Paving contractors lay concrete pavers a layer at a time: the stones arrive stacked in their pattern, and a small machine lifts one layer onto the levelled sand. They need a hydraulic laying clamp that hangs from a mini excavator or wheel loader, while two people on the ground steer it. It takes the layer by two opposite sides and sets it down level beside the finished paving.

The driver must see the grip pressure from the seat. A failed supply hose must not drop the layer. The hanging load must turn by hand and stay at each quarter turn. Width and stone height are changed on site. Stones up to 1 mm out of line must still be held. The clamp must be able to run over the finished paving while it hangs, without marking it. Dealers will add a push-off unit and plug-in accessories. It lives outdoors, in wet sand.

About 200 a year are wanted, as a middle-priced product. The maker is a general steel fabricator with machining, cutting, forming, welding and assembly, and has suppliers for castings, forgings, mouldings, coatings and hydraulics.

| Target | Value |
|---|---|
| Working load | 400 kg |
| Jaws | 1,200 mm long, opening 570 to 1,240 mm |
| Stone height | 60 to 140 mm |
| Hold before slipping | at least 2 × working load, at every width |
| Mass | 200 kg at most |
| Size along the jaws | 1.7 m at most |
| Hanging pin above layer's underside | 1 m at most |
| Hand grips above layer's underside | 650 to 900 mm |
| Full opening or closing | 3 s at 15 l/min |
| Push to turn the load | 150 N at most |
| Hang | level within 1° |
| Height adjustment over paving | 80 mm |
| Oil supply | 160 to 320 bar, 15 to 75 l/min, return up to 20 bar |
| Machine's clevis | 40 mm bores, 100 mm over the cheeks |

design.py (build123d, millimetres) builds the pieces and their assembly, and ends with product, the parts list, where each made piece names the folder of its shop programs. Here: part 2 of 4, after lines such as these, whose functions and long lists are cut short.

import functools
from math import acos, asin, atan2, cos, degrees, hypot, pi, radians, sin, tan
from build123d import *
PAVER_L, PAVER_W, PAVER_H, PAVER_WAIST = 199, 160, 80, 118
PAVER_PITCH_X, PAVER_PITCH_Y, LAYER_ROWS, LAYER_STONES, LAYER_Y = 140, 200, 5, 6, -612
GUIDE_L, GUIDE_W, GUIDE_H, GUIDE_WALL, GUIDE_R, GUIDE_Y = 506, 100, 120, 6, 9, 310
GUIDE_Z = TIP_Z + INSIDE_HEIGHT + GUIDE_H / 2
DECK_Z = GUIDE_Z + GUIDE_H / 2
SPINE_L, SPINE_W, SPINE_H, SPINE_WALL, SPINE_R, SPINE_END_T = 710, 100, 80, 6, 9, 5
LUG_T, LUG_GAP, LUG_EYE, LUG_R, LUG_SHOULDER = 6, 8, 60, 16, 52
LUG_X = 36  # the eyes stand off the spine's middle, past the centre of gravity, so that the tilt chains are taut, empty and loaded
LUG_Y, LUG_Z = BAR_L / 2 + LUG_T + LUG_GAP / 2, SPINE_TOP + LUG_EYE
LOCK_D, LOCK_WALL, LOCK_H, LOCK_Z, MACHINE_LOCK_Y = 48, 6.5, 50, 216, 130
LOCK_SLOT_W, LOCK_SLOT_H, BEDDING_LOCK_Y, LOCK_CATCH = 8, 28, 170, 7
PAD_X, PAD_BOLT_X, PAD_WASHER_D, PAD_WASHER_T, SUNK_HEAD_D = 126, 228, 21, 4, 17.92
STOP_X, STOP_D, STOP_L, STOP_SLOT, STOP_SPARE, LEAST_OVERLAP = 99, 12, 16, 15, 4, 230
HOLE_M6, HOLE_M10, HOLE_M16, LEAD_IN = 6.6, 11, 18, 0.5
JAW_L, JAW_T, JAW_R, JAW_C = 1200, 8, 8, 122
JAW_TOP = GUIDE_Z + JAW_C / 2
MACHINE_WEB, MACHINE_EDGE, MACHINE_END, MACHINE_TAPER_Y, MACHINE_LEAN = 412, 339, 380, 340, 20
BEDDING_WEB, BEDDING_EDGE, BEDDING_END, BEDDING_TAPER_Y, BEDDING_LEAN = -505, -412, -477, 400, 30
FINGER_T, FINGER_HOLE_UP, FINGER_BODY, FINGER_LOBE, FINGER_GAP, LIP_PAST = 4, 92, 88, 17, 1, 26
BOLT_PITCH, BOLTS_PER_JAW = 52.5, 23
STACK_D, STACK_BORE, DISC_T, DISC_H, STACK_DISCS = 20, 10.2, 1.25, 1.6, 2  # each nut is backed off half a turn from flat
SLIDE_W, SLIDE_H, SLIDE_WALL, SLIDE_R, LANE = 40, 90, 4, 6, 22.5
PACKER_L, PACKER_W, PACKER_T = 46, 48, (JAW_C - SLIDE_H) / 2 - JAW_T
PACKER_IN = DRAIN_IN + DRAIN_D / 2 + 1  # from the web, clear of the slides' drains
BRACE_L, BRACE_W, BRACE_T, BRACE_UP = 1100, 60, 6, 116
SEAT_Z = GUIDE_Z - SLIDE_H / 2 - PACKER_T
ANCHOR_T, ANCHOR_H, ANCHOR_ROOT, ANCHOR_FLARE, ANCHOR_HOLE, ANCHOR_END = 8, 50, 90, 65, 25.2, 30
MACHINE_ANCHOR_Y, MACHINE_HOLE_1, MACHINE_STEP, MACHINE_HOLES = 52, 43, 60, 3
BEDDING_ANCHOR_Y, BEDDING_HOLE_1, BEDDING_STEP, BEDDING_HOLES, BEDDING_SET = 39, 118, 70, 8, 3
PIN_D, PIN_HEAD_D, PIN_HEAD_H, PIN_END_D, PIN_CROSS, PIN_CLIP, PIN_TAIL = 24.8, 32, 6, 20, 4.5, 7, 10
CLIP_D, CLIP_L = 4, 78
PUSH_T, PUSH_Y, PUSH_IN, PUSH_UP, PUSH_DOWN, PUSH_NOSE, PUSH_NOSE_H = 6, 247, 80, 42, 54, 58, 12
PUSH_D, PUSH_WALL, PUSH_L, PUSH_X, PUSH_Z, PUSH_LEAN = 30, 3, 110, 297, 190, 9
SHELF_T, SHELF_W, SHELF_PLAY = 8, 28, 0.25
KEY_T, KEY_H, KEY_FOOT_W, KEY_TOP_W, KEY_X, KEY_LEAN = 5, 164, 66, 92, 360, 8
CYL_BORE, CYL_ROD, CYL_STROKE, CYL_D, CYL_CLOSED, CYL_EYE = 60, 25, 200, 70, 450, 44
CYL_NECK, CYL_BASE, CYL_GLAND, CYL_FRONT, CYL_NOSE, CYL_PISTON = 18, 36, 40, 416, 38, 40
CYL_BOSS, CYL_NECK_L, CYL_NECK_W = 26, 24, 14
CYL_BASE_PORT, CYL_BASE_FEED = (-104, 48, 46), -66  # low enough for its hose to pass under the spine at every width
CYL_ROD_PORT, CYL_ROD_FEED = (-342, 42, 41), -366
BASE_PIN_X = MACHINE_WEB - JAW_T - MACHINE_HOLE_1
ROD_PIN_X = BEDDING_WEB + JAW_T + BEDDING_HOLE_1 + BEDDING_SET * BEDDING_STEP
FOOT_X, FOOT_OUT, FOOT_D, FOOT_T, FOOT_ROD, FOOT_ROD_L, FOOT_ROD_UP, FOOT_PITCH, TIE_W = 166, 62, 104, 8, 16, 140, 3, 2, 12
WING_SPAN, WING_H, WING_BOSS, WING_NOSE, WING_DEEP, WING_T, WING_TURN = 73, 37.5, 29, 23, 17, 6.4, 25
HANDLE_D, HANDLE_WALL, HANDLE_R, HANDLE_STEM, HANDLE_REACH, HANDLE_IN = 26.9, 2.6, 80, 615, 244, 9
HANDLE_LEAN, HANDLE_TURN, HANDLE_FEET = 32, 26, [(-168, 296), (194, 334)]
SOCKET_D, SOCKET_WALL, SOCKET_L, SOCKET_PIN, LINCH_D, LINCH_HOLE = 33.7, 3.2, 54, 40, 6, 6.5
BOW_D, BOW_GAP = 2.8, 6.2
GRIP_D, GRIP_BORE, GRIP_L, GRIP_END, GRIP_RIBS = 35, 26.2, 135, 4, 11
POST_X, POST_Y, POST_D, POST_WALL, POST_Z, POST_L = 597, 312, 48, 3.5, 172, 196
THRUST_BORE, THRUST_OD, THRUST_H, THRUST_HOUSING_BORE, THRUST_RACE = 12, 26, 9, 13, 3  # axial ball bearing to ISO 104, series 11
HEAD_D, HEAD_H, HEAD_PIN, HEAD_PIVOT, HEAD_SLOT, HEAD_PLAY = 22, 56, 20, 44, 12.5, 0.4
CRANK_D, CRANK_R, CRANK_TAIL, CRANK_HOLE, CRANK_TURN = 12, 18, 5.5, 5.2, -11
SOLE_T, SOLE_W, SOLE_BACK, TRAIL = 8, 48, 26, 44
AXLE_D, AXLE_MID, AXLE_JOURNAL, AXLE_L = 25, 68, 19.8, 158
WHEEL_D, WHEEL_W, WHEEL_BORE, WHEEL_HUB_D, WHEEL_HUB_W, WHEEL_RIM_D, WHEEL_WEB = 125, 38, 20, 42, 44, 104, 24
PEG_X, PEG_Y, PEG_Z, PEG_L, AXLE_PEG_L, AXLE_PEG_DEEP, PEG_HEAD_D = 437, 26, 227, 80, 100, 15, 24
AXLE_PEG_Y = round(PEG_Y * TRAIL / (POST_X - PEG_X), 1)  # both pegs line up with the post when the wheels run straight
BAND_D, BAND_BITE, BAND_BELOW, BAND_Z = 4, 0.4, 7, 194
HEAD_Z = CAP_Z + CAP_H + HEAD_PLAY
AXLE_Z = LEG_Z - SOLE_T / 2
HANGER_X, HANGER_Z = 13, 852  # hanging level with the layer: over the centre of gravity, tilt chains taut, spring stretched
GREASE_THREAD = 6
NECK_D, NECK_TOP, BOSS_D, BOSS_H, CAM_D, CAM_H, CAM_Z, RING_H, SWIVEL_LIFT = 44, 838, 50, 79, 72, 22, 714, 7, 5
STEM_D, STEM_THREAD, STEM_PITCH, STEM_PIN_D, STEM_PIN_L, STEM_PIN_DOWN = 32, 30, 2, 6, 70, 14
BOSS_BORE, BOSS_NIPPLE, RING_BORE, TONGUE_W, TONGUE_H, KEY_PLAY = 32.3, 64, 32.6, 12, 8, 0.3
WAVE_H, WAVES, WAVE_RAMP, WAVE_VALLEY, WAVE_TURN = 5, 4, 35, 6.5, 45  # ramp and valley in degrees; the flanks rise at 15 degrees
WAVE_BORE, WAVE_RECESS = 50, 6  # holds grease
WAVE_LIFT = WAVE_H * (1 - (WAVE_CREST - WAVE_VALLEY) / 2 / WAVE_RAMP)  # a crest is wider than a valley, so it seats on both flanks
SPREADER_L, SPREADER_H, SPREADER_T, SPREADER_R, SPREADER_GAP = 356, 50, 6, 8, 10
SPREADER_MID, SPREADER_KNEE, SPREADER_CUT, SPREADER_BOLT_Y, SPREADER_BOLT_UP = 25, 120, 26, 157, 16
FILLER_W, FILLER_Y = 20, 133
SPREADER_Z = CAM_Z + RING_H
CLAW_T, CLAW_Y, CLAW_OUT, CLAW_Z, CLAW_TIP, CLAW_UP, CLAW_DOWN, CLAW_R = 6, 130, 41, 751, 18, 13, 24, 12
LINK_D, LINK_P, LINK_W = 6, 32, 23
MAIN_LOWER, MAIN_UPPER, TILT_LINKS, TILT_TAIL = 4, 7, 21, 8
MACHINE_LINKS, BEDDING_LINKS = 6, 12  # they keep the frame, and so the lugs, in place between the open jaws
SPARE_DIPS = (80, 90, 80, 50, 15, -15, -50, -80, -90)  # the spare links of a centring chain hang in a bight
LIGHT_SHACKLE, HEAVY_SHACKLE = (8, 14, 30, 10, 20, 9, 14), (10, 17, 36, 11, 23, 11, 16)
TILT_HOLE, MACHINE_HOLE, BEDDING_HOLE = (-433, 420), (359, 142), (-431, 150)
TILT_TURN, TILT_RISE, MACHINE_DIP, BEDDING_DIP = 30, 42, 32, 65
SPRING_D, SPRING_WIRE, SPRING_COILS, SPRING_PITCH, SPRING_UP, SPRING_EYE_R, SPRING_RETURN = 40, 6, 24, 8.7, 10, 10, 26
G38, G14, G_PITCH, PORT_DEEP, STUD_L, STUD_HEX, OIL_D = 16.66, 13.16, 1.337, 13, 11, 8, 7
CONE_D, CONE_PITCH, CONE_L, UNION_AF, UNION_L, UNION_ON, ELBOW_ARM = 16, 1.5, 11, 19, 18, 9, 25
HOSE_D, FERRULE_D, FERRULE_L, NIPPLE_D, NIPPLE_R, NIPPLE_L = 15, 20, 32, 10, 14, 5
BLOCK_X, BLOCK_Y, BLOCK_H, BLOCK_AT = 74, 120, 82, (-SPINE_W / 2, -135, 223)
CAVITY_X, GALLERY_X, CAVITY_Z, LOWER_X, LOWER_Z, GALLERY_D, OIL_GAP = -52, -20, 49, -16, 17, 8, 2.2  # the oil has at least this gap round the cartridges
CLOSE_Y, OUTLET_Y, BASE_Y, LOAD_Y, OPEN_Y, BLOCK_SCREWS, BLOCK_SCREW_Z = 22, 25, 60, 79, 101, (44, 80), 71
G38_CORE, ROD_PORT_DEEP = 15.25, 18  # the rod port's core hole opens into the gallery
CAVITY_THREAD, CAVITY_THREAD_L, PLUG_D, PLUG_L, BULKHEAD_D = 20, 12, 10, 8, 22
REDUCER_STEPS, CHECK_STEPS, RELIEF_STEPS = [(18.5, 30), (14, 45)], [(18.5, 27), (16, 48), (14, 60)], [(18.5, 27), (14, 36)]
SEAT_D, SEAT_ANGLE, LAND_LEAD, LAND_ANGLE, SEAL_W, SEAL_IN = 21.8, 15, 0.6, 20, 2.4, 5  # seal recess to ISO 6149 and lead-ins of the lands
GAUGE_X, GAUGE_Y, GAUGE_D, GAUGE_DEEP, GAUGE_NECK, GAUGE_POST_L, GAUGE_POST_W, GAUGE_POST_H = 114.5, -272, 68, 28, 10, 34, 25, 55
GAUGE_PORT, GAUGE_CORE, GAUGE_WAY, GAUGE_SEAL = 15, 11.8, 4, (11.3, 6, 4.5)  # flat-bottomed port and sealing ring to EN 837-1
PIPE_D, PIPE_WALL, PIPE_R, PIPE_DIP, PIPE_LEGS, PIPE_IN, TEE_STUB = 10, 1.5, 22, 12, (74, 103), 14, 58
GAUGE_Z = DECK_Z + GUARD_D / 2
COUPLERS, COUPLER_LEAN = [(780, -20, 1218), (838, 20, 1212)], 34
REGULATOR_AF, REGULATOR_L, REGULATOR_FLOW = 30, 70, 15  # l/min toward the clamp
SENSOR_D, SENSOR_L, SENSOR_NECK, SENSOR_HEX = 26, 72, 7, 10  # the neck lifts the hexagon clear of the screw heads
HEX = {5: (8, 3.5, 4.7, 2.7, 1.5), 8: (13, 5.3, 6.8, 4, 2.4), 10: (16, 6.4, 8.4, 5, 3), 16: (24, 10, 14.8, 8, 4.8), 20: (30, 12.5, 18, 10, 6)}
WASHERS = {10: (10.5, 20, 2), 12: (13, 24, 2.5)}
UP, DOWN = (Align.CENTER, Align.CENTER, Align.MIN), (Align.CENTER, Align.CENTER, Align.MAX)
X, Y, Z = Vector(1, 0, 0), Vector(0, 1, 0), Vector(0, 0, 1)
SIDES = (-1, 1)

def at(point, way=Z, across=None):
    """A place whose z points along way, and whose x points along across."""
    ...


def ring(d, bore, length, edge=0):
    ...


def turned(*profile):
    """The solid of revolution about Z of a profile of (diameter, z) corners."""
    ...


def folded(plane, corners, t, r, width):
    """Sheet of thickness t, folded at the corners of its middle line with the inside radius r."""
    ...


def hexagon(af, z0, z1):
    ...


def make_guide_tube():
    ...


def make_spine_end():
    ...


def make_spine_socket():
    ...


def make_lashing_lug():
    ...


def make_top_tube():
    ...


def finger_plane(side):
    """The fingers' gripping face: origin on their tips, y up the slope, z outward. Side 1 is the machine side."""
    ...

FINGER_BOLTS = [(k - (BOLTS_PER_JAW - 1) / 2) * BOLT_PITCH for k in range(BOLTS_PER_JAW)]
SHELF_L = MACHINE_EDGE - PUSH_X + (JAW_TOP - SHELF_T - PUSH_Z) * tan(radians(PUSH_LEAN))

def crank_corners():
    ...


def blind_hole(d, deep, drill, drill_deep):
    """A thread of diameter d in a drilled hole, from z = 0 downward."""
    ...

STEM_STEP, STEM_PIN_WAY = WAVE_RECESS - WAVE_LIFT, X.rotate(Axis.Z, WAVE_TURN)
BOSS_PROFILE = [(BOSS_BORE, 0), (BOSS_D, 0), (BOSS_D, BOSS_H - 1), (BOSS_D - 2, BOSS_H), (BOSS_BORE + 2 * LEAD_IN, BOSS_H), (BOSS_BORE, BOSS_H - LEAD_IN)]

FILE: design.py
def make_swivel_boss():
    with BuildPart() as boss:
        add(turned(*BOSS_PROFILE))
        Box(BOSS_D, TONGUE_W + KEY_PLAY, TONGUE_H + KEY_PLAY, align=UP, mode=Mode.SUBTRACT)  # for the ring's tongue
        with Locations(at((0, 0, BOSS_NIPPLE), Y)):  # M6 for the nipple that greases the stem and, below it, the waves
            Cylinder(GREASE_THREAD / 2, BOSS_D, align=UP, mode=Mode.SUBTRACT)
    return boss.part


def wave_valley():
    """What is cut from a face at z = 0: a flat floor about X between two helical ramps, so that cam and ring bear on whole flanks."""
    r, rise = (CAM_D + WAVE_BORE) / 4, 1.1 * WAVE_H
    with BuildPart() as valley:
        with BuildSketch(Plane.XZ) as section, Locations((r, -WAVE_H)):
            Rectangle((CAM_D - WAVE_BORE) / 2 + 2, 2 * WAVE_H, align=(Align.CENTER, Align.MIN))
        revolve(axis=Axis.Z, revolution_arc=WAVE_VALLEY / 2)
        foot = Rot(0, 0, WAVE_VALLEY / 2)
        ramp = Edge.make_helix(WAVE_H * 360 / WAVE_RAMP, rise, r, center=(0, 0, -WAVE_H))
        sweep(foot * Plane.XZ.from_local_coords(section.sketch_local), foot * ramp, is_frenet=True)
        mirror(about=Plane.XZ)
    return valley.part


def make_detent_ring():
    """Its crests lie in the cam's valleys. The tongue is longer than the swivel's lift, so it never leaves the boss."""
    with BuildPart() as detent:
        add(turned((WAVE_BORE, -WAVE_LIFT), (CAM_D, -WAVE_LIFT), (CAM_D, RING_H), (BOSS_D, RING_H), (BOSS_D, RING_H + TONGUE_H), (RING_BORE, RING_H + TONGUE_H),
                   (RING_BORE, STEM_STEP), (WAVE_BORE, STEM_STEP)))
        with Locations(at((0, 0, -WAVE_LIFT), -Z)), PolarLocations(0, WAVES):
            add(wave_valley(), mode=Mode.SUBTRACT)
        with Locations((0, 0, RING_H)), GridLocations(0, TONGUE_W + BOSS_D, 1, 2):
            Box(CAM_D, BOSS_D, TONGUE_H, align=UP, mode=Mode.SUBTRACT)
    return detent.part


def make_detent_cam():
    """The whole load lies on its waves, which catch every 90 degrees."""
    with BuildPart() as cam:
        add(turned((STEM_THREAD, -CAM_H), (CAM_D - 2, -CAM_H), (CAM_D, 1 - CAM_H), (CAM_D, 0), (WAVE_BORE, 0), (WAVE_BORE, -WAVE_RECESS), (STEM_THREAD, -WAVE_RECESS)))
        with PolarLocations(0, WAVES, WAVE_TURN):
            add(wave_valley(), mode=Mode.SUBTRACT)
        with Locations(at((0, 0, -STEM_PIN_DOWN), STEM_PIN_WAY)):
            Cylinder(STEM_PIN_D / 2, CAM_D + 2, mode=Mode.SUBTRACT)
    return cam.part


SPREADER_SECTION = [((x + SPREADER_T) / 2, y) for x, y in [(SPREADER_GAP, -SPREADER_L / 2), (SPREADER_GAP, -SPREADER_KNEE), (BOSS_D, -SPREADER_MID),
                                                           (BOSS_D, SPREADER_MID), (SPREADER_GAP, SPREADER_KNEE), (SPREADER_GAP, SPREADER_L / 2)]]


def make_spreader_plate():
    end, top = SPREADER_L / 2, SPREADER_H / 2
    with BuildPart() as plate:
        add(folded(Plane.XY, SPREADER_SECTION, SPREADER_T, SPREADER_R, SPREADER_H))
        with BuildSketch(Plane.YZ):
            Polygon((end, top - SPREADER_CUT), (end, top), (end - SPREADER_CUT, top), align=None)
            with Locations((SPREADER_BOLT_Y, SPREADER_BOLT_UP - top)):
                Circle(HOLE_M10 / 2)
            mirror(about=Plane.YZ)
        extrude(amount=BOSS_D, both=True, mode=Mode.SUBTRACT)
    return plate.part


def make_spreader_filler():
    with BuildPart() as filler:
        Box(SPREADER_GAP, FILLER_W, SPREADER_H, align=UP)
    return filler.part


def make_tilt_claw():
    """Any link of the tilt chain drops edgewise into the slot, and the next is caught behind it."""
    with BuildPart() as claw:
        with BuildSketch() as outline:
            Polygon((-CLAW_TIP, -CLAW_DOWN), (CLAW_OUT, -CLAW_DOWN), (CLAW_OUT, CLAW_UP), (-CLAW_TIP, CLAW_UP), align=None)
            fillet(outline.vertices().group_by(Axis.X)[0], CLAW_R)
            with Locations((0, CLAW_UP)):
                SlotOverall(2 * CLAW_UP + LINK_W, LOCK_SLOT_W, rotation=90, mode=Mode.SUBTRACT)
        extrude(amount=CLAW_T)
    return claw.part


# Valve block and gauge pipe

def block_ports():
    """Mouth and outward direction of each opening; the block's +X face lies on the spine at x = 0."""
    return {"close": ((CAVITY_X, CLOSE_Y, BLOCK_H), Z), "open": ((CAVITY_X, OPEN_Y, BLOCK_H), Z),
            "rod": ((0, OUTLET_Y, CAVITY_Z), X), "gauge": ((GALLERY_X, 0, CAVITY_Z), -Y), "base": ((-BLOCK_X, BASE_Y, LOWER_Z), -X),
            "close reducer": ((CAVITY_X, 0, CAVITY_Z), -Y), "check": ((CAVITY_X, BLOCK_Y, CAVITY_Z), Y), "open reducer": ((-BLOCK_X, OPEN_Y, LOWER_Z), -X),
            "close relief": ((GALLERY_X, BLOCK_Y, CAVITY_Z), Y), "open relief": ((-BLOCK_X, CLOSE_Y, LOWER_Z), -X), "relief plug": ((-BLOCK_X, OPEN_Y, CAVITY_Z), -X),
            "sensor": ((-BLOCK_X, LOAD_Y, CAVITY_Z), -X), "lower plug": ((LOWER_X, BLOCK_Y, LOWER_Z), Y)}


def galleried(mouth, depth):
    """The thread (diameter, pitch, depth) of an opening, and its drilled steps (diameter, depth), which end in a gallery."""
    thread, steps = mouth
    return thread, [*steps, (GALLERY_D, depth)]


PORT, PLUGGED = ((G38, G_PITCH, PORT_DEEP), [(G38_CORE, PORT_DEEP + 3)]), ((PLUG_D, 1, PLUG_L + 2), [(9, PLUG_L + 5)])
CAVITY = (CAVITY_THREAD, 1.5, CAVITY_THREAD_L + 2)
CAVITIES = {"close reducer": REDUCER_STEPS, "open reducer": REDUCER_STEPS, "check": CHECK_STEPS, "close relief": RELIEF_STEPS, "open relief": RELIEF_STEPS}
BLOCK_BORES = {
    "close": galleried(PORT, BLOCK_H - LOWER_Z),
    "open": galleried(PORT, BLOCK_H - LOWER_Z),
    "rod": galleried((PORT[0], [(G38_CORE, ROD_PORT_DEEP)]), -GALLERY_X),
    "gauge": galleried(((G14, G_PITCH, PORT_DEEP), [(GAUGE_CORE, PORT_DEEP + 3)]), BLOCK_Y - RELIEF_STEPS[-1][1] + 3),
    "base": galleried(PORT, BLOCK_X + LOWER_X),
    "close reducer": galleried((CAVITY, REDUCER_STEPS), BLOCK_Y - CHECK_STEPS[-1][1] + 3),
    "check": (CAVITY, CHECK_STEPS),
    "open reducer": galleried((CAVITY, REDUCER_STEPS), BLOCK_X + LOWER_X),
    "close relief": (CAVITY, RELIEF_STEPS),
    "open relief": galleried((CAVITY, RELIEF_STEPS), BLOCK_X + LOWER_X),
    "relief plug": galleried(PLUGGED, BLOCK_X + GALLERY_X),
    "sensor": galleried(PLUGGED, BLOCK_X + GALLERY_X),
    "lower plug": (PLUGGED[0], [(PLUG_D - 1, BLOCK_Y - CLOSE_Y + 3)]),
}


def seal_cones(steps):
    """The recess for a cartridge's head seal, and the lead-in of each reamed land: (depth, wide, narrow, angle)."""
    return [(0, SEAT_D, CAVITY_THREAD, SEAT_ANGLE), *[(depth, d + 2 * LAND_LEAD, d, LAND_ANGLE) for (_, depth), (d, _) in zip(steps, steps[1:])]]


def seal_cone(depth, wide, narrow, angle):
    low = -depth - (wide - narrow) / 2 / tan(radians(angle))
    return turned((0, low), (narrow, low), (wide, -depth), (0, -depth))


def make_valve_block():
    """Upper deck: close port, reducer, check valve, gallery, rod side and gauge; the gallery's relief valve spills into the open line.
    Lower deck: the open port, having passed the check valve's pilot, its own reducer, gallery and base side; that relief valve spills into the close line."""
    with BuildPart() as block:
        Box(BLOCK_X, BLOCK_Y, BLOCK_H, align=(Align.MAX, Align.MIN, Align.MIN))
        for name, (mouth, way) in block_ports().items():
            (thread, _, deep), steps = BLOCK_BORES[name]
            with Locations(at(mouth, way)):
                for d, depth in [(thread, deep), *steps]:
                    Cylinder(d / 2, depth, align=DOWN, mode=Mode.SUBTRACT)
                for cone in seal_cones(CAVITIES[name]) if name in CAVITIES else []:
                    add(seal_cone(*cone), mode=Mode.SUBTRACT)
        with Locations([at((0, y, BLOCK_SCREW_Z), X) for y in BLOCK_SCREWS]):
            Cylinder(HOLE_M6 / 2, BLOCK_X, align=DOWN, mode=Mode.SUBTRACT)
    return block.part


PIPE_CORNERS = [(0, PIPE_IN), (0, PIPE_LEGS[0]), (PIPE_LEGS[1] - PIPE_IN, PIPE_LEGS[0])]


def make_gauge_pipe():
    with BuildPart() as pipe:
        with BuildLine() as line:
            FilletPolyline(*PIPE_CORNERS, radius=PIPE_R)
        with BuildSketch(Plane((0, PIPE_IN, 0), z_dir=Y)):
            Circle(PIPE_D / 2)
            Circle(PIPE_D / 2 - PIPE_WALL, mode=Mode.SUBTRACT)
        sweep(path=line.line)
    return pipe.part


# Bought: fasteners

def make_bolt(d, length):
    af, head = HEX[d][:2]
    with BuildPart() as bolt:
        add(hexagon(af, 0, head))
        add(turned((0, 0), (d, 0), (d, 0.6 - length), (d - 1.2, -length), (0, -length)))
    return bolt.part


def make_nut(d, thin=False, locking=False):
    af, _, high, low, collar = HEX[d]
    with BuildPart() as nut:
        add(hexagon(af, 0, low if thin else high))
        if locking:
            with Locations((0, 0, high)):
                Cone(0.47 * af, 0.4 * af, collar, align=UP)
        Cylinder(d / 2, 4 * high, mode=Mode.SUBTRACT)
    return nut.part


def make_washer(d):
    bore, outside, t = WASHERS[d]
    return ring(outside, bore, t)


def make_cap_screw(d, length, head, key):
    with BuildPart() as screw:
        add(turned((0, 0), (d, 0), (d, 0.6 - length), (d - 1.2, -length), (0, -length)))
        Cylinder(head / 2, d, align=UP)
        with BuildSketch(Plane.XY.offset(d)):
            RegularPolygon(key / 2, 6, major_radius=False)
        extrude(amount=-0.55 * d, mode=Mode.SUBTRACT)
    return screw.part


def make_sunk_screw(d, length, head, key):
    with BuildPart() as screw:
        add(turned((0, 0), (head, 0), (d, (d - head) / 2), (d, 0.8 - length), (d - 1.6, -length), (0, -length)))
        with BuildSketch():
            RegularPolygon(key / 2, 6, major_radius=False)
        extrude(amount=-0.44 * d, mode=Mode.SUBTRACT)
    return screw.part


def make_foot_rod():
    return turned((0, 0), (FOOT_ROD, 0), (FOOT_ROD, 0.6 - FOOT_ROD_L), (FOOT_ROD - 1.2, -FOOT_ROD_L), (0, -FOOT_ROD_L))


def make_wing_nut():
    with BuildPart() as nut:
        with BuildSketch(Plane.XZ):
            ear = 0.3 * WING_H
            Polygon((WING_NOSE * 0.3, 3), (WING_BOSS * 0.45, 3), (WING_SPAN / 2 - 0.2 * ear, WING_H - 1.6 * ear), (WING_SPAN / 2 - 1.75 * ear, WING_H - 0.4 * ear), (WING_NOSE * 0.3, WING_DEEP - 3), align=None)
            with Locations((WING_SPAN / 2 - ear, WING_H - ear)):
                Circle(ear)
            mirror(about=Plane.YZ)
        extrude(amount=WING_T / 2, both=True)
        Cone(WING_BOSS / 2, WING_NOSE / 2, WING_DEEP, align=UP)
        Cylinder(FOOT_ROD / 2, 3 * WING_H, mode=Mode.SUBTRACT)
    return nut.part


def make_disc_springs():
    """Pairs of discs, rim to rim, as the nut holds them."""
    cone, pair = DISC_H - DISC_T, 2 * DISC_H
    rims = [(d, k * pair + z) for k in range(STACK_DISCS // 2) for d, z in ((STACK_D, cone), (STACK_D, pair - cone), (STACK_D - 5, pair))]
    return turned((STACK_BORE, 0), (STACK_D - 5, 0), *rims, (STACK_BORE, STACK_DISCS * DISC_H))


def make_peg(length):
    with BuildPart() as bolt:  # carriage bolt M10, DIN 603
        with BuildSketch(Plane.XZ):
            with BuildLine():
                Polyline((0, 5), (0, -length), (4.4, -length), (5, 0.6 - length), (5, 0), (PEG_HEAD_D / 2, 0), (PEG_HEAD_D / 2, 1))
                TangentArc((0, 5), (PEG_HEAD_D / 2, 1), tangent=(1, 0))
            make_face()
        revolve(axis=Axis.Z)
        Box(10.2, 10.2, 3.5, align=DOWN)
    return bolt.part


def make_spring_pin(d, length):
    with BuildPart() as pin:
        Cylinder(d / 2, length, align=DOWN)
        chamfer(pin.edges().filter_by(GeomType.CIRCLE), 0.2 * d, 0.1 * d)
        Cylinder(0.3 * d, length, align=DOWN, mode=Mode.SUBTRACT)
        with Locations((0, -d / 2, 0)):
            Box(0.6, d, length, align=DOWN, mode=Mode.SUBTRACT)
    return pin.part


def make_r_clip():
    grip, loop, bend, y = (PIN_END_D + CLIP_D) / 2 + 0.05, 2.4 * CLIP_D, 2 * CLIP_D, 3.2 * CLIP_D
    x = ((grip + bend) ** 2 - y ** 2) ** 0.5
    back = -x - ((bend + loop) ** 2 - (y - loop) ** 2) ** 0.5
    f, g, tip = loop / (loop + bend), grip / (grip + bend), CLIP_L + back - loop - CLIP_D / 2
    with BuildPart() as clip:
        with BuildLine() as wire:
            Line((tip, 0), (back, 0))
            eye = TangentArc((back, 0), (back + f * (-x - back), loop + f * (y - loop)), tangent=(-1, 0))
            waist = TangentArc(eye @ 1, (-g * x, g * y), tangent=eye % 1)
            bow = TangentArc(waist @ 1, (g * x, g * y), tangent=waist % 1)
            TangentArc(bow @ 1, (x + 0.77 * bend, y - 0.64 * bend), tangent=bow % 1)
        with BuildSketch(Plane((tip, 0, 0), z_dir=-X)):
            Circle(CLIP_D / 2)
        sweep(path=wire.line)
        chamfer(clip.faces().filter_by(Plane.YZ).sort_by(Axis.X)[-1].edges(), 0.2 * CLIP_D)
    return clip.part


def make_linch_pin():
    """A pin along X; its head carries the wire bow."""
    r = SOCKET_D / 2
    with BuildPart() as pin:
        with Locations(at((0, 0, 0), X)):
            add(turned((0, -r - 6), (15, -r - 6), (15, -r), (LINCH_D, -r), (LINCH_D, r + 8), (LINCH_D - 2, r + 10), (0, r + 10)))
        add(make_linch_bow(), mode=Mode.SUBTRACT)
    return pin.part


def make_linch_bow():
    """Both strands spring round the socket, and their loop passes over the pin's tip."""
    h = (BOW_GAP + BOW_D) / 2
    with BuildPart() as bow:
        with BuildLine(Plane.XY.offset(h)) as strand:
            round_ = CenterArc((0, 0), (SOCKET_D + BOW_D) / 2, 180, -180)
            JernArc(round_ @ 1, round_ % 1, 9, 80)
        with BuildLine() as wire:
            add(strand.line)
            mirror(about=Plane.XY)
            TangentArc(strand.line @ 1, strand.line @ 1 - Z * 2 * h, tangent=strand.line % 1)
        with BuildSketch(Plane(strand.line @ 0, z_dir=strand.line % 0)):
            Circle(BOW_D / 2)
        sweep(path=wire.wire())
    return bow.part


def make_grease_nipple():
    with BuildPart() as nipple:
        add(turned((2.5, -5.5), (GREASE_THREAD - 1.2, -5.5), (GREASE_THREAD, -4.9), (GREASE_THREAD, 3), (4.9, 4.4), (4.9, 5.8), (6.5, 6.8), (6.5, 7.9), (3.2, 10.5), (0, 10.5), (0, 3), (2.5, 3)))
        with BuildSketch():
            RegularPolygon(7 / 2, 6, major_radius=False, rotation=30)
            Circle(2.5 / 2, mode=Mode.SUBTRACT)
        extrude(amount=3)
    return nipple.part


def make_grip():
    pitch = (GRIP_L - 22) / GRIP_RIBS
    ribs = [(GRIP_D - dip, 12 + (k + f) * pitch) for k in range(GRIP_RIBS) for f, dip in ((0, 0), (0.5, 0), (0.75, 1.4))]
    return turned((GRIP_BORE, 0), (GRIP_D, 0), (GRIP_D + 1, 2), (GRIP_D - 1, 8), *ribs, (GRIP_D + 1, GRIP_L - 8), (GRIP_D, GRIP_L - 3), (GRIP_D - 6, GRIP_L), (0, GRIP_L),
                  (0, GRIP_L - GRIP_END), (GRIP_BORE, GRIP_L - GRIP_END))


def make_bearing_seat():
    return ring(THRUST_OD, THRUST_HOUSING_BORE, THRUST_RACE, 0.3)


def make_bearing_runner():
    with BuildPart() as runner:
        add(ring(THRUST_OD - 0.2, THRUST_BORE, THRUST_RACE, 0.3))
        with Locations((0, 0, THRUST_RACE)):
            add(ring(THRUST_OD - 2, THRUST_BORE + 2, THRUST_H - 2 * THRUST_RACE))
    return runner.part


def make_wheel():
    half = [(WHEEL_BORE, WHEEL_HUB_W), (WHEEL_HUB_D, WHEEL_HUB_W), (WHEEL_HUB_D + 14, WHEEL_WEB), (WHEEL_RIM_D - 8, WHEEL_WEB), (WHEEL_RIM_D, WHEEL_W), (WHEEL_D, WHEEL_W)]
    with BuildPart() as wheel:
        with BuildSketch(Plane.XZ) as section:
            Polygon(*[(d / 2, -w / 2) for d, w in half], *[(d / 2, w / 2) for d, w in reversed(half)], align=None)
            fillet(section.vertices().filter_by_position(Axis.X, WHEEL_HUB_D / 2 + 1, WHEEL_D), 4)
        revolve(axis=Axis.Z)
    return wheel.part


BAND_ENDS = (Vector(-TRAIL, AXLE_PEG_Y, AXLE_Z + AXLE_D / 2 - AXLE_PEG_DEEP + AXLE_PEG_L - BAND_BELOW), Vector(PEG_X - POST_X, PEG_Y, BAND_Z))


def make_rubber_loop():
    run = BAND_ENDS[1] - BAND_ENDS[0]
    r = (10 + BAND_D) / 2 - BAND_BITE
    with BuildPart() as loop:
        with BuildLine() as line:
            Line((run.length / 2, -r), (run.length, -r))
            ThreePointArc((run.length, -r), (run.length + r, 0), (run.length, r))
            Line((run.length, r), (0, r))
            ThreePointArc((0, r), (-r, 0), (0, -r))
            Line((0, -r), (run.length / 2, -r))
        with BuildSketch(Plane((run.length / 2, -r, 0), z_dir=X)):
            Circle(BAND_D / 2)
        sweep(path=line.line)
    return loop.part


# Bought: chains and spring

@functools.cache
def chain_link():
    r = (LINK_W - LINK_D) / 2
    side = (LINK_P + LINK_D) / 2 - r
    with BuildPart() as link:
        with BuildLine(Plane.XZ):
            Line((-r, 0), (-r, side))
            ThreePointArc((-r, side), (0, side + r), (r, side))
            Line((r, side), (r, -side))
            ThreePointArc((r, -side), (0, -side - r), (-r, -side))
            Line((-r, -side), (-r, 0))
        with BuildSketch():
            with Locations((-r, 0)):
                Circle(LINK_D / 2)
        sweep()
    return link.part.solid()


def links(joints, first, last=None):
    """A link between each two joints. The first lies wide along first; the chain twists so that the last lies wide along last."""
    ways = [(b - a).normalized() for a, b in zip(joints, joints[1:])]
    wide = [first]
    for before, way in zip(ways, ways[1:]):
        flat = before.cross(wide[-1])
        turn = before.cross(way)
        wide.append(flat.rotate(Axis((0, 0, 0), turn), before.get_angle(way)) if turn.length > 1e-6 else flat)
    twist = (degrees(atan2(wide[-1].cross(last).dot(ways[-1]), wide[-1].dot(last))) + 90) % 180 - 90 if last else 0
    return [at(a + way * (LINK_P / 2), way, across) * Rot(0, 0, twist * k / max(len(ways) - 1, 1)) * chain_link() for k, (a, way, across) in enumerate(zip(joints, ways, wide))]


def straight(start, way, count):
    return [start + way * (k * (LINK_P - 0.02)) for k in range(count + 1)]


def hanging(a, b, count):
    """The joints of so many links that hang in an arc from a to b."""
    span, low, high = (b - a).length, 1e-4, pi / count
    for _ in range(40):
        half = (low + high) / 2
        low, high = (half, high) if LINK_P * sin(count * half) / sin(half) > span else (low, half)
    along = (b - a) / span
    down = (along * along.Z - Z).normalized()
    joints = [a]
    for k in range(count):
        dip = (count - 1 - 2 * k) * half
        joints.append(joints[-1] + (along * cos(dip) + down * sin(dip)) * LINK_P)
    return joints


MAIN_RISE = hypot(HANGER_X - LUG_X, SPREADER_Z + SPREADER_BOLT_UP - LUG_Z)
MAIN_LEAN = degrees(asin((HANGER_X - LUG_X) / MAIN_RISE))


def main_joints():
    """From the lug's bolt at the origin, past the knee that the spring pulls in, to the spreader's bolt."""
    start = straight(Z * -5.02, Z, 1)
    run = Vector(0, SPREADER_BOLT_Y - LUG_Y, MAIN_RISE) - start[1]
    lower, upper = MAIN_LOWER * (LINK_P - 0.02), MAIN_UPPER * (LINK_P - 0.02) - 5.02
    way = run.normalized().rotate(Axis.X, degrees(acos((lower ** 2 + run.length ** 2 - upper ** 2) / (2 * lower * run.length))))
    knee = start[1] + way * lower
    return start + straight(start[1], way, MAIN_LOWER)[1:] + straight(knee, (start[1] + run - knee).normalized(), MAIN_UPPER)[1:]


def make_main_chain():
    return Part(links(main_joints(), X))


def spring_hook():
    """The middle of the spring's wire where it bears in the link above the knee."""
    knee, above = main_joints()[MAIN_LOWER + 1:MAIN_LOWER + 3]
    way = (above - knee).normalized()
    return Vector(0, LUG_Y, 0) + knee + way * SPRING_UP + X.cross(way) * ((LINK_W - 2 * LINK_D - SPRING_WIRE) / 2 - 0.1)


def make_damping_spring():
    r, body = (SPRING_D - SPRING_WIRE) / 2, SPRING_COILS * SPRING_PITCH
    eye = spring_hook().Y - SPRING_EYE_R
    with BuildPart() as spring:
        with BuildLine() as coil:
            Helix(SPRING_PITCH, body, r, center=(0, 0, -body / 2))
        with BuildSketch(Plane(coil.line @ 0, z_dir=coil.line % 0)):
            Circle(SPRING_WIRE / 2)
        sweep(path=coil.line, is_frenet=True)
    ends = []
    for s in SIDES:
        with BuildPart() as hook:
            with BuildLine() as wire:
                lead = TangentArc((r, 0, s * body / 2), (r, s * SPRING_WIRE, s * (body / 2 + SPRING_WIRE)), tangent=(0, s, 0))
                shank = Spline(lead @ 1, (SPRING_EYE_R, 0, s * eye), tangents=[s * Z, s * Z])
                loop = ThreePointArc(shank @ 1, (0, 0, s * (eye + SPRING_EYE_R)), (-SPRING_EYE_R, 0, s * eye))
                Line(loop @ 1, (-SPRING_EYE_R, 0, s * (eye - SPRING_RETURN)))  # keeps a slack chain in the eye
            with BuildSketch(Plane(wire.line @ 0, z_dir=wire.line % 0)):
                Circle(SPRING_WIRE / 2)
            sweep(path=wire.line)
        ends.append(hook.part.solid())
    return Part([spring.part.solid(), *ends])


def shackle_lines(size):
    """The radius of the bow's middle line, where its crown begins, and how far out its eyes reach along the pin."""
    d, jaw, inside, pin_d, _, eye_t, _ = size
    r = (jaw + eye_t) / 2
    return r, pin_d / 2 + inside + d / 2 - r, jaw / 2 + eye_t


def make_shackle_bow(size):
    """The pin stands along Z, and the crown points along X."""
    d, jaw, _, pin_d, eye_d, eye_t, _ = size
    r, crown, top = shackle_lines(size)
    root = pin_d / 2 + 1
    with BuildPart() as bow:
        with BuildLine(Plane.XZ) as line:
            Line((root, r), (crown, r))
            ThreePointArc((crown, r), (crown + r, 0), (crown, -r))
            Line((crown, -r), (root, -r))
        with BuildSketch(Plane((root, 0, r), z_dir=X)):
            Circle(d / 2)
        sweep(path=line.line)
        for z, bore in ((jaw / 2, pin_d + 0.4), (-top, pin_d)):
            with Locations((0, 0, z)):
                add(ring(eye_d, bore, eye_t))
    return bow.part

def make_shackle_pin(size):
    d, _, _, pin_d, _, _, head = size
    top = shackle_lines(size)[2]
    collar = top + 2
    with BuildPart() as pin:
        add(turned((0, -top), (pin_d - 1.2, -top), (pin_d, 0.6 - top), (pin_d, top), (head, top), (head, collar), (0, collar)))
        with BuildSketch(Plane.XZ), Locations((0, collar)):
            Rectangle(pin_d, pin_d, align=(Align.CENTER, Align.MIN))
            with Locations((0, pin_d)):
                Circle(head / 2 - 1)
                Circle(pin_d / 4, mode=Mode.SUBTRACT)
        extrude(amount=d / 4, both=True)
    return pin.part


def shackle_place(size, x, y, turn):
    """A shackle straddles the edge of a jaw's top flange, and lies on it by its upper eye."""
    return Location((x, y, JAW_TOP - size[1] / 2), (0, 0, turn))


TILT_SHACKLES = {side: shackle_place(LIGHT_SHACKLE, TILT_HOLE[0], side * TILT_HOLE[1], -side * TILT_TURN) for side in SIDES}
CENTRING_SHACKLES = {-1: shackle_place(HEAVY_SHACKLE, *BEDDING_HOLE, 0), 1: shackle_place(HEAVY_SHACKLE, *MACHINE_HOLE, 180)}


def shackled(size, place, rise):
    """The two ends of the link that hangs in a shackle's crown and leaves it at that angle."""
    r, crown, _ = shackle_lines(size)
    bow = Plane(place)
    way = bow.x_dir.rotate(Axis((0, 0, 0), bow.y_dir), -rise)
    return straight(bow.from_local_coords((crown, 0, 0)) + way * (r - size[0] / 2 - 0.02), way, 1)


def claw_place(side):
    """The middle of the slot, on the face that catches the next link."""
    return Vector(HANGER_X - SPREADER_GAP / 2 - SPREADER_T - CLAW_OUT, side * CLAW_Y, CLAW_Z)


def tilt_chain(side):
    foot, caught = shackled(LIGHT_SHACKLE, TILT_SHACKLES[side], TILT_RISE), claw_place(side) - Y * (side * (LINK_D / 2 + 0.02))
    slot = straight(caught - Y * (side * LINK_D / 2), side * Y, 1)
    run = hanging(foot[1], slot[1] - (side * Y + Z) * (LINK_D / 2), TILT_LINKS - 1)
    return Part(links([foot[0], *run], Plane(TILT_SHACKLES[side]).y_dir, Y.cross(run[-1] - run[-2]).normalized()) + links(slot, Z)
                + links(straight(caught - Z * (LINK_D / 2), -Z, TILT_TAIL), X))


def make_near_tilt_chain():
    return tilt_chain(-1)


def make_far_tilt_chain():
    return tilt_chain(1)


def lock_place(side):
    return Vector(side * (SPINE_W + LOCK_D) / 2, MACHINE_LOCK_Y if side > 0 else BEDDING_LOCK_Y, LOCK_Z)


def caught_joint(side):
    return lock_place(side) + Vector(side * LOCK_CATCH, 0, LOCK_H - LOCK_SLOT_H + LINK_W / 2 + 0.02)


def spare_joints(side):
    """Down through the lock, and up again to the hook under the spine."""
    joints = [caught_joint(side) + side * X * 3 + Z * 0.4]
    for dip in SPARE_DIPS:
        joints.append(joints[-1] + Vector(-side * cos(radians(dip)), 0, -sin(radians(dip))) * LINK_P)
    return joints


def centring_chain(side, dip, count):
    foot, slot = shackled(HEAVY_SHACKLE, CENTRING_SHACKLES[side], -dip), straight(caught_joint(side), side * X, 1)
    return Part(links([foot[0], *hanging(foot[1], slot[1], count), slot[0]], Y, Z) + links(spare_joints(side), Y))


def make_machine_centring_chain():
    return centring_chain(1, MACHINE_DIP, MACHINE_LINKS)


def make_bedding_centring_chain():
    return centring_chain(-1, BEDDING_DIP, BEDDING_LINKS)


# Bought: hydraulics

def cylinder_eye(inside):
    with BuildPart() as eye:
        with Locations(at((0, 0.5 - inside, 0), Y)):
            add(ring(CYL_EYE, PIN_D + 0.3, 2 * inside - 1, 1))
    return eye.part


CYL_PORTS = {"base side": (Vector(CYL_BASE_PORT), -X, CYL_BASE_FEED), "rod side": (Vector(CYL_ROD_PORT), X, CYL_ROD_FEED)}  # mouth, way out, and where it enters the bore


def make_cylinder_barrel():
    """The base's pin lies at the origin, and the rod comes out toward -X. The two port blocks face each other."""
    with BuildPart() as barrel:
        with Locations(at((0, 0, 0), -X)):
            add(turned((0, CYL_NECK), (CYL_D - 8, CYL_NECK), (CYL_D, CYL_NECK + 4), (CYL_D, CYL_FRONT - 3), (CYL_D - 6, CYL_FRONT), (0, CYL_FRONT)))
        add(cylinder_eye(MACHINE_ANCHOR_Y))
        for mouth, way, feed in CYL_PORTS.values():
            radial, reach = Vector(0, mouth.Y, mouth.Z), abs(mouth.X - feed)
            with Locations(at(mouth, way)):
                Box(CYL_BOSS, CYL_BOSS, reach + CYL_NECK_L / 2, align=DOWN)
            with Locations(at(X * feed, radial)):
                Box(CYL_NECK_L, CYL_NECK_W, radial.length, align=UP)
                Cylinder(OIL_D / 2 - 0.5, radial.length, align=UP, mode=Mode.SUBTRACT)
            with Locations(at(mouth, way)):
                add(blind_hole(G38, PORT_DEEP, OIL_D, reach + 4), mode=Mode.SUBTRACT)
        with Locations(at((0, 0, 0), -X)):
            add(turned((0, CYL_BASE), (CYL_BORE, CYL_BASE), (CYL_BORE, CYL_FRONT - CYL_GLAND), (CYL_ROD + 0.1, CYL_FRONT - CYL_GLAND), (CYL_ROD + 0.1, CYL_FRONT), (0, CYL_FRONT)), mode=Mode.SUBTRACT)
    return barrel.part


def make_cylinder_rod():
    piston, stop = CYL_BASE + CYL_NOSE, CYL_FRONT - CYL_GLAND - CYL_STROKE
    with BuildPart() as rod:
        with Locations(at((0, 0, 0), -X)):
            add(turned((0, CYL_BASE), (30, CYL_BASE), (30, piston), (CYL_BORE - 0.1, piston), (CYL_BORE - 0.1, piston + CYL_PISTON), (36, piston + CYL_PISTON), (36, stop),
                       (CYL_ROD, stop), (CYL_ROD, CYL_CLOSED - 16), (0, CYL_CLOSED - 16)))
        with Locations((-CYL_CLOSED, 0, 0)):
            add(cylinder_eye(BEDDING_ANCHOR_Y))
    return rod.part


def make_adapter(thread, af, shank=0):
    """A stud for the port below z = 0, and a cone stud for the hose above the hexagon."""
    with BuildPart() as adapter:
        Cylinder(thread / 2, STUD_L, align=DOWN)
        if shank:
            Cylinder(BULKHEAD_D / 2, shank, align=UP)
        add(hexagon(af, shank, shank + STUD_HEX))
        with Locations((0, 0, shank + STUD_HEX)):
            Cylinder(CONE_D / 2, CONE_L, align=UP)
        Cylinder(OIL_D / 2, 2 * (shank + 30), mode=Mode.SUBTRACT)
    return adapter.part


def fitting_arm(kind):
    """One arm of an elbow or tee, along Z from its middle: a port stud, a cone stud, or a union nut that holds a pipe."""
    with BuildPart() as arm:
        Cylinder(7, ELBOW_ARM - 8, align=UP)
        if kind == "port":
            add(hexagon(19, ELBOW_ARM - 9, ELBOW_ARM))
            with Locations((0, 0, ELBOW_ARM)):
                Cylinder(G14 / 2, STUD_L, align=UP)
        elif kind == "cone":
            with Locations((0, 0, ELBOW_ARM - CONE_L)):
                Cylinder(CONE_D / 2, CONE_L, align=UP)
        else:
            add(hexagon(UNION_AF, PIPE_IN, PIPE_IN + UNION_L))
            with Locations((0, 0, PIPE_IN)):
                Cylinder(PIPE_D / 2, UNION_L, align=UP, mode=Mode.SUBTRACT)
    return arm.part


def fitting(arms):
    with BuildPart() as body:
        Box(18, 17, 18)
        for way, kind in arms:
            with Locations(at((0, 0, 0), way)):
                add(fitting_arm(kind))
        for way, _ in arms:
            with Locations(at(way * -2, way)):
                Cylinder(OIL_D / 2 - 0.5, 2 * ELBOW_ARM, align=UP, mode=Mode.SUBTRACT)
    return body.part


def make_gauge_elbow():
    return fitting([(X, "port"), (Y, "pipe")])


def make_gauge_tee():
    """The branch below is blanked off, for the optional push-off unit."""
    with BuildPart() as tee:
        add(fitting([(-X, "pipe"), (X, "cone"), (-Z, "pipe")]))
        with Locations((0, 0, -PIPE_IN)):
            Cylinder(PIPE_D / 2, TEE_STUB, align=DOWN)
    return tee.part


def hose_mouth(bend):
    """Where the hose leaves a fitting that is bent toward +X."""
    turn, r = radians(bend), NIPPLE_R if bend else 0
    way = Vector(sin(turn), 0, cos(turn))
    return at(Vector(r * (1 - cos(turn)), 0, UNION_L + NIPPLE_L / 2 + r * sin(turn)) + way * (NIPPLE_L / 2 + FERRULE_L), way, Y)


def ferrule():
    rings = [(FERRULE_D - dip, -FERRULE_L * f) for f, dip in ((0.7, 0), (0.66, 1), (0.56, 1), (0.52, 0), (0.36, 0), (0.32, 1), (0.22, 1), (0.18, 0))]
    return turned((OIL_D, -FERRULE_L), (FERRULE_D - 2, -FERRULE_L), (FERRULE_D, 1 - FERRULE_L), *rings, (FERRULE_D, -1), (FERRULE_D - 2, 0), (OIL_D, 0))


def make_hose_end(bend):
    mouth = hose_mouth(bend)
    with BuildPart() as end:
        add(hexagon(UNION_AF, 0, UNION_L))
        add(turned((0, 0), (CONE_D, 0), (CONE_D, UNION_ON), (OIL_D, UNION_ON), (OIL_D, UNION_L), (0, UNION_L)), mode=Mode.SUBTRACT)
        with BuildLine(Plane.XZ) as nipple:
            leg = Line((0, UNION_L), (0, UNION_L + NIPPLE_L / 2))
            if bend:
                leg = JernArc(leg @ 1, (0, 1), NIPPLE_R, -bend)
            Line(leg @ 1, leg @ 1 + (leg % 1) * (NIPPLE_L / 2))
        with BuildSketch(Plane.XY.offset(UNION_L)):
            Circle(NIPPLE_D / 2)
            Circle(OIL_D / 2, mode=Mode.SUBTRACT)
        sweep(path=nipple.line)
        with Locations(mouth):
            add(ferrule())
    return end.part


def make_coupler():
    """Plug of a quick coupler to ISO 7241-A, size 10, on a flow regulator that is crimped on the hose, which leaves at z = 0."""
    with BuildPart() as plug:
        with Locations(at((0, 0, 0), -Z)):
            add(ferrule())
        add(hexagon(REGULATOR_AF, FERRULE_L, FERRULE_L + REGULATOR_L))
        add(hexagon(22, FERRULE_L + REGULATOR_L, FERRULE_L + REGULATOR_L + 20))
        with Locations((0, 0, FERRULE_L + REGULATOR_L + 20)):
            add(turned((0, 0), (17.3, 0), (17.3, 5), (15, 6.5), (15, 9), (17.3, 10.5), (17.3, 19), (15.5, 20), (0, 20)))
        Cylinder(OIL_D / 2, REGULATOR_L + 100, align=UP, mode=Mode.SUBTRACT)
    return plug.part


def cartridge(steps, ports, adjuster, shut=False):
    """A screw-in valve, with its seals as they lie squeezed under the head and on each land. Oil passes between side ports and nose, unless it is shut."""
    nose, deep = steps[-1]
    with BuildPart() as valve:
        add(hexagon(24, 0, 12))
        if adjuster:
            add(turned((0, 12), (19, 12), (19, 36), (10, 36), (10, 50), (0, 50)))
            add(hexagon(16, 36, 41))
        Cylinder(CAVITY_THREAD / 2, CAVITY_THREAD_L, align=DOWN)
        add(seal_cone(*seal_cones(steps)[0]))
        for d, depth in steps:
            Cylinder(d / 2 - 0.1, depth - 1, align=DOWN)
        for depth, _, land, _ in seal_cones(steps)[1:]:
            with Locations((0, 0, -depth - SEAL_IN)):
                Cylinder(land / 2, SEAL_W)
        for depth in ports:
            with Locations((0, 0, -depth - 4)):
                add(ring(CAVITY_THREAD - 1, nose - 1, 8), mode=Mode.SUBTRACT)
        with Locations((0, 0, -ports[-1] + (-6 if shut else 3))):
            Cylinder(OIL_D / 2, deep, align=DOWN, mode=Mode.SUBTRACT)
        with Locations(at((0, 0, -ports[-1]), X)):
            Cylinder(2.5, CAVITY_THREAD, mode=Mode.SUBTRACT)
    return valve.part


def make_reducing_valve():
    return cartridge(REDUCER_STEPS, [CLOSE_Y], True)


def make_relief_valve():
    return cartridge(RELIEF_STEPS, [(CLOSE_Y + BLOCK_Y - OPEN_Y) / 2], True, shut=True)


def make_check_valve():
    return cartridge(CHECK_STEPS, [BLOCK_Y - OPEN_Y, BLOCK_Y - LOAD_Y], False)


def make_screw_plug():
    with BuildPart() as plug:
        add(turned((0, -PLUG_L), (PLUG_D, -PLUG_L), (PLUG_D, 0), (14, 0), (14, 3), (0, 3)))
        with BuildSketch(Plane.XY.offset(3)):
            RegularPolygon(2.5, 6, major_radius=False)
        extrude(amount=-5, mode=Mode.SUBTRACT)
    return plug.part


def make_pressure_sensor():
    """Reads the held grip behind the check valve, and sends it to the cab by radio."""
    body = SENSOR_NECK + SENSOR_HEX
    with BuildPart() as sensor:
        add(turned((3, -PLUG_L), (PLUG_D, -PLUG_L), (PLUG_D, 0), (14, 0), (14, body), (SENSOR_D, body), (SENSOR_D, SENSOR_L - 2), (SENSOR_D - 4, SENSOR_L), (0, SENSOR_L), (0, 5), (3, 5)))
        add(hexagon(22, SENSOR_NECK, body))
    return sensor.part


DIAL_Z = GAUGE_NECK + GAUGE_DEEP - 5


def make_gauge_case():
    front = GAUGE_NECK + GAUGE_DEEP
    with BuildPart() as case:
        add(turned((3, -STUD_L - 2), (5, -STUD_L - 2), (5, -STUD_L), (G14, -STUD_L), (G14, GAUGE_NECK), (GAUGE_D - 8, GAUGE_NECK), (GAUGE_D - 4, GAUGE_NECK + 2), (GAUGE_D - 4, front - 7), (GAUGE_D, front - 7),
                   (GAUGE_D, front - 1.5), (GAUGE_D - 3, front), (GAUGE_D - 8, front), (GAUGE_D - 8, DIAL_Z), (2, DIAL_Z), (2, DIAL_Z + 2), (0, DIAL_Z + 2), (0, GAUGE_NECK), (3, GAUGE_NECK)))
        with BuildSketch():
            Rectangle(14, 14)
            Circle(3, mode=Mode.SUBTRACT)
        extrude(amount=GAUGE_NECK)
    return case.part


def make_gauge_dial():
    with BuildPart() as dial:
        with BuildSketch(Plane.XY.offset(DIAL_Z)):
            Circle(GAUGE_D / 2 - 4)
            Circle(2, mode=Mode.SUBTRACT)
            with PolarLocations(GAUGE_D * 0.35, 11, -45, 270, endpoint=True):
                Rectangle(6, 1.2, mode=Mode.SUBTRACT)
        extrude(amount=0.8)
    return dial.part


def make_gauge_pointer():
    with BuildPart() as pointer:
        with BuildSketch(Plane.XY.offset(DIAL_Z + 1.2)):
            Circle(3.5)
            Polygon((-2, -9), (2, -9), (0.4, 24), (-0.4, 24), align=None)
            Circle(1, mode=Mode.SUBTRACT)
        extrude(amount=0.8)
    return pointer.part


def make_gauge_window():
    with BuildPart() as window:
        with Locations((0, 0, DIAL_Z + 2.5)):
            Cylinder(GAUGE_D / 2 - 4, 2, align=UP)
    return window.part


def make_paver_layer():
    w, waist, end = PAVER_W / 2, PAVER_WAIST / 2, PAVER_L / 2
    flank = [(w, -end), (w, -0.3 * PAVER_PITCH_Y), (waist, -0.2 * PAVER_PITCH_Y), (waist, 0.2 * PAVER_PITCH_Y), (w, 0.3 * PAVER_PITCH_Y), (w, end)]
    with BuildPart() as paver:
        with BuildSketch():
            Polygon(*flank, *[(-x, -y) for x, y in flank], align=None)
        extrude(amount=PAVER_H)
        chamfer(paver.edges().group_by(Axis.Z)[-1], 2)
    return Part([Pos((row - (LAYER_ROWS - 1) / 2) * PAVER_PITCH_X, LAYER_Y + (k + 0.5 + row % 2 / 2) * PAVER_PITCH_Y, 0) * paver.part.solid()
                 for row in range(LAYER_ROWS) for k in range(LAYER_STONES - row % 2)])


def leaning(side, lean, turn):
    """A direction that leans out along the jaws, turned toward the machine side."""
    lean, turn = radians(lean), radians(turn)
    return Vector(sin(lean) * sin(turn), side * sin(lean) * cos(turn), cos(lean))


def socket_place(x, y, z, side, lean, turn):
    way = leaning(side, lean, turn)
    return at((x, side * y, z), way, way.cross(Z))


if __name__ == "__main__":
    CORNERS = [(s, t) for s in SIDES for t in SIDES]  # near left, near right, far left, far right
    JAWS = (1, -1)  # machine side, bedding side
    halves = [Rot(0, 0, 0), Rot(0, 0, 180)]
    guide_face = GUIDE_Y + GUIDE_W / 2
    flipped = {s: Rot(90 + 90 * s, 0, 0) for s in SIDES}  # guides and slides lie the other way up on the far side
    roof, floor = DECK_Z - GUIDE_WALL, DECK_Z - GUIDE_H + GUIDE_WALL
    upper_pads = [at((t * PAD_X, s * GUIDE_Y, roof), -Z, t * X) for s, t in CORNERS]
    shims = [at((t * PAD_X, s * GUIDE_Y, floor), Z, t * X) for s, t in CORNERS]
    stop_screws = [at((t * STOP_X, s * (GUIDE_Y + t * GUIDE_W / 2), GUIDE_Z), s * t * Y) for t in JAWS for s in SIDES]
    pad_bolts = [Vector(t * PAD_BOLT_X, s * GUIDE_Y, 0) for s, t in CORNERS]
    lug_faces = [s * (LUG_Y + t * (LUG_GAP + LUG_T) / 2) + LUG_T / 2 for s, t in CORNERS]
    handle_sockets = [socket_place(x, y, DECK_Z, s, HANDLE_LEAN, HANDLE_TURN) for s in SIDES for x, y in HANDLE_FEET]
    handles = [place * Location((0, 0, HANDLE_IN), (0, 0, 90 + 90 * s)) for place, (s, _) in zip(handle_sockets, CORNERS)]
    feet = [Vector(t * FOOT_X, s * (guide_face + FOOT_OUT), 0) for s, t in CORNERS]
    foot_z = PAVER_H

    faces = [Location(finger_plane(side)) for side in JAWS]
    fingers = [face * Pos(s * (2 * k + 2.5) * BOLT_PITCH, 0, 0) for face in faces for s in SIDES for k in range(BOLTS_PER_JAW // 4)]
    finger_bolts = [face * Pos(y, FINGER_HOLE_UP, 0) for face in faces for y in FINGER_BOLTS]
    machine_in, bedding_in = MACHINE_WEB - JAW_T, BEDDING_WEB + JAW_T
    shackles = [*TILT_SHACKLES.values(), *CENTRING_SHACKLES.values()]
    packers = [Pos(bedding_in + PACKER_IN + PACKER_L / 2, s * (GUIDE_Y - LANE), z) for z in (SEAT_Z, GUIDE_Z + SLIDE_H / 2) for s in SIDES]
    packers += [Pos(machine_in - PACKER_IN - PACKER_L / 2, s * (GUIDE_Y + LANE), GUIDE_Z + SLIDE_H / 2) for s in SIDES]
    brace_foot = finger_plane(-1).from_local_coords((0, BRACE_UP, FINGER_T + JAW_T))
    brace = at(brace_foot, Z, -X) * Rot(0, -degrees(asin((JAW_TOP - JAW_C - brace_foot.Z) / BRACE_W)), 0) * Pos(BRACE_W / 2, 0, -BRACE_T / 2)
    shelves = [at((MACHINE_EDGE - SHELF_L, s * (PUSH_Y - PUSH_D / 2), JAW_TOP - SHELF_T / 2), s * Z) * Pos(0, 0, -SHELF_T / 2) for s in SIDES]
    key_up = Z.rotate(Axis.Y, -KEY_LEAN)
    base_pin = at((BASE_PIN_X, -MACHINE_ANCHOR_Y - ANCHOR_T, GUIDE_Z), -Y, X)
    rod_pin = at((ROD_PIN_X, -BEDDING_ANCHOR_Y - ANCHOR_T, GUIDE_Z), -Y, X)
    clips = [pin * Pos(0, 0, -2 * (inside + ANCHOR_T) - PIN_CLIP) for pin, inside in ((base_pin, MACHINE_ANCHOR_Y), (rod_pin, BEDDING_ANCHOR_Y))]

    posts = [Pos(POST_X, s * POST_Y, 0) for s in SIDES]
    spindles = [post * Rot(0, 0, CRANK_TURN) for post in posts]
    cranks = [spindle * Pos(0, 0, HEAD_Z + HEAD_PIVOT) for spindle in spindles]
    crank_knee, crank_end = crank_corners()[-2:]
    axle_ends = [at((POST_X - TRAIL, s * POST_Y + t * AXLE_L / 2, AXLE_Z), t * Y) for s, t in CORNERS]
    band_run = BAND_ENDS[1] - BAND_ENDS[0]

    swivel = Pos(HANGER_X, 0, CAM_Z)
    hanger = Vector(HANGER_X, 0, HANGER_Z)
    spreader_face, spreader_bolt_z = SPREADER_GAP / 2 + SPREADER_T, SPREADER_Z + SPREADER_BOLT_UP
    chain_plane = Location((LUG_X, 0, LUG_Z), (0, MAIN_LEAN, 0))

    ports = {name: Pos(*BLOCK_AT) * at(mouth, way) for name, (mouth, way) in block_ports().items()}
    barrel = Pos(BASE_PIN_X, 0, GUIDE_Z)
    ports |= {name: barrel * at(mouth, way) for name, (mouth, way, _) in CYL_PORTS.items()}
    gauge_elbow = Location((GAUGE_X - GAUGE_POST_L / 2 - ELBOW_ARM, GAUGE_Y, GAUGE_Z), (-PIPE_DIP, 0, 0))
    tee = Pos((gauge_elbow * Pos(PIPE_LEGS[1], PIPE_LEGS[0], 0)).position)
    gauge_floor = at((GAUGE_X + GAUGE_POST_L / 2 - GAUGE_PORT, GAUGE_Y, GAUGE_Z), X)
    gauge = gauge_floor * Pos(0, 0, GAUGE_SEAL[2] + STUD_L)

    def on_cone(place, reach, toward=None):
        """A hose end that is screwed on a cone stud whose tip stands reach along the place's z."""
        way = Plane(place).z_dir
        return at(place.position + way * (reach - UNION_ON), way, toward)

    stud = STUD_HEX + CONE_L
    straight_ends = [on_cone(ports["rod"], SPINE_W + 1 + stud), on_cone(ports["rod side"], stud), on_cone(ports["base side"], stud)]
    angled_ends = [on_cone(ports["close"], stud, Y - X), on_cone(ports["open"], stud, (-1, 0.6, 0)), on_cone(ports["base"], stud, Y)]
    square_ends = [on_cone(ports["gauge"], stud, (0.4, 0, -1)), on_cone(tee * at((0, 0, 0), X), ELBOW_ARM, (0, 1, -0.4))]
    couplers = [at(point, Z.rotate(Axis.Y, COUPLER_LEAN)) for point in COUPLERS]

    guide_tube, spine_end, spine_socket, lashing_lug, top_tube = make_guide_tube(), make_spine_end(), make_spine_socket(), make_lashing_lug(), make_top_tube()
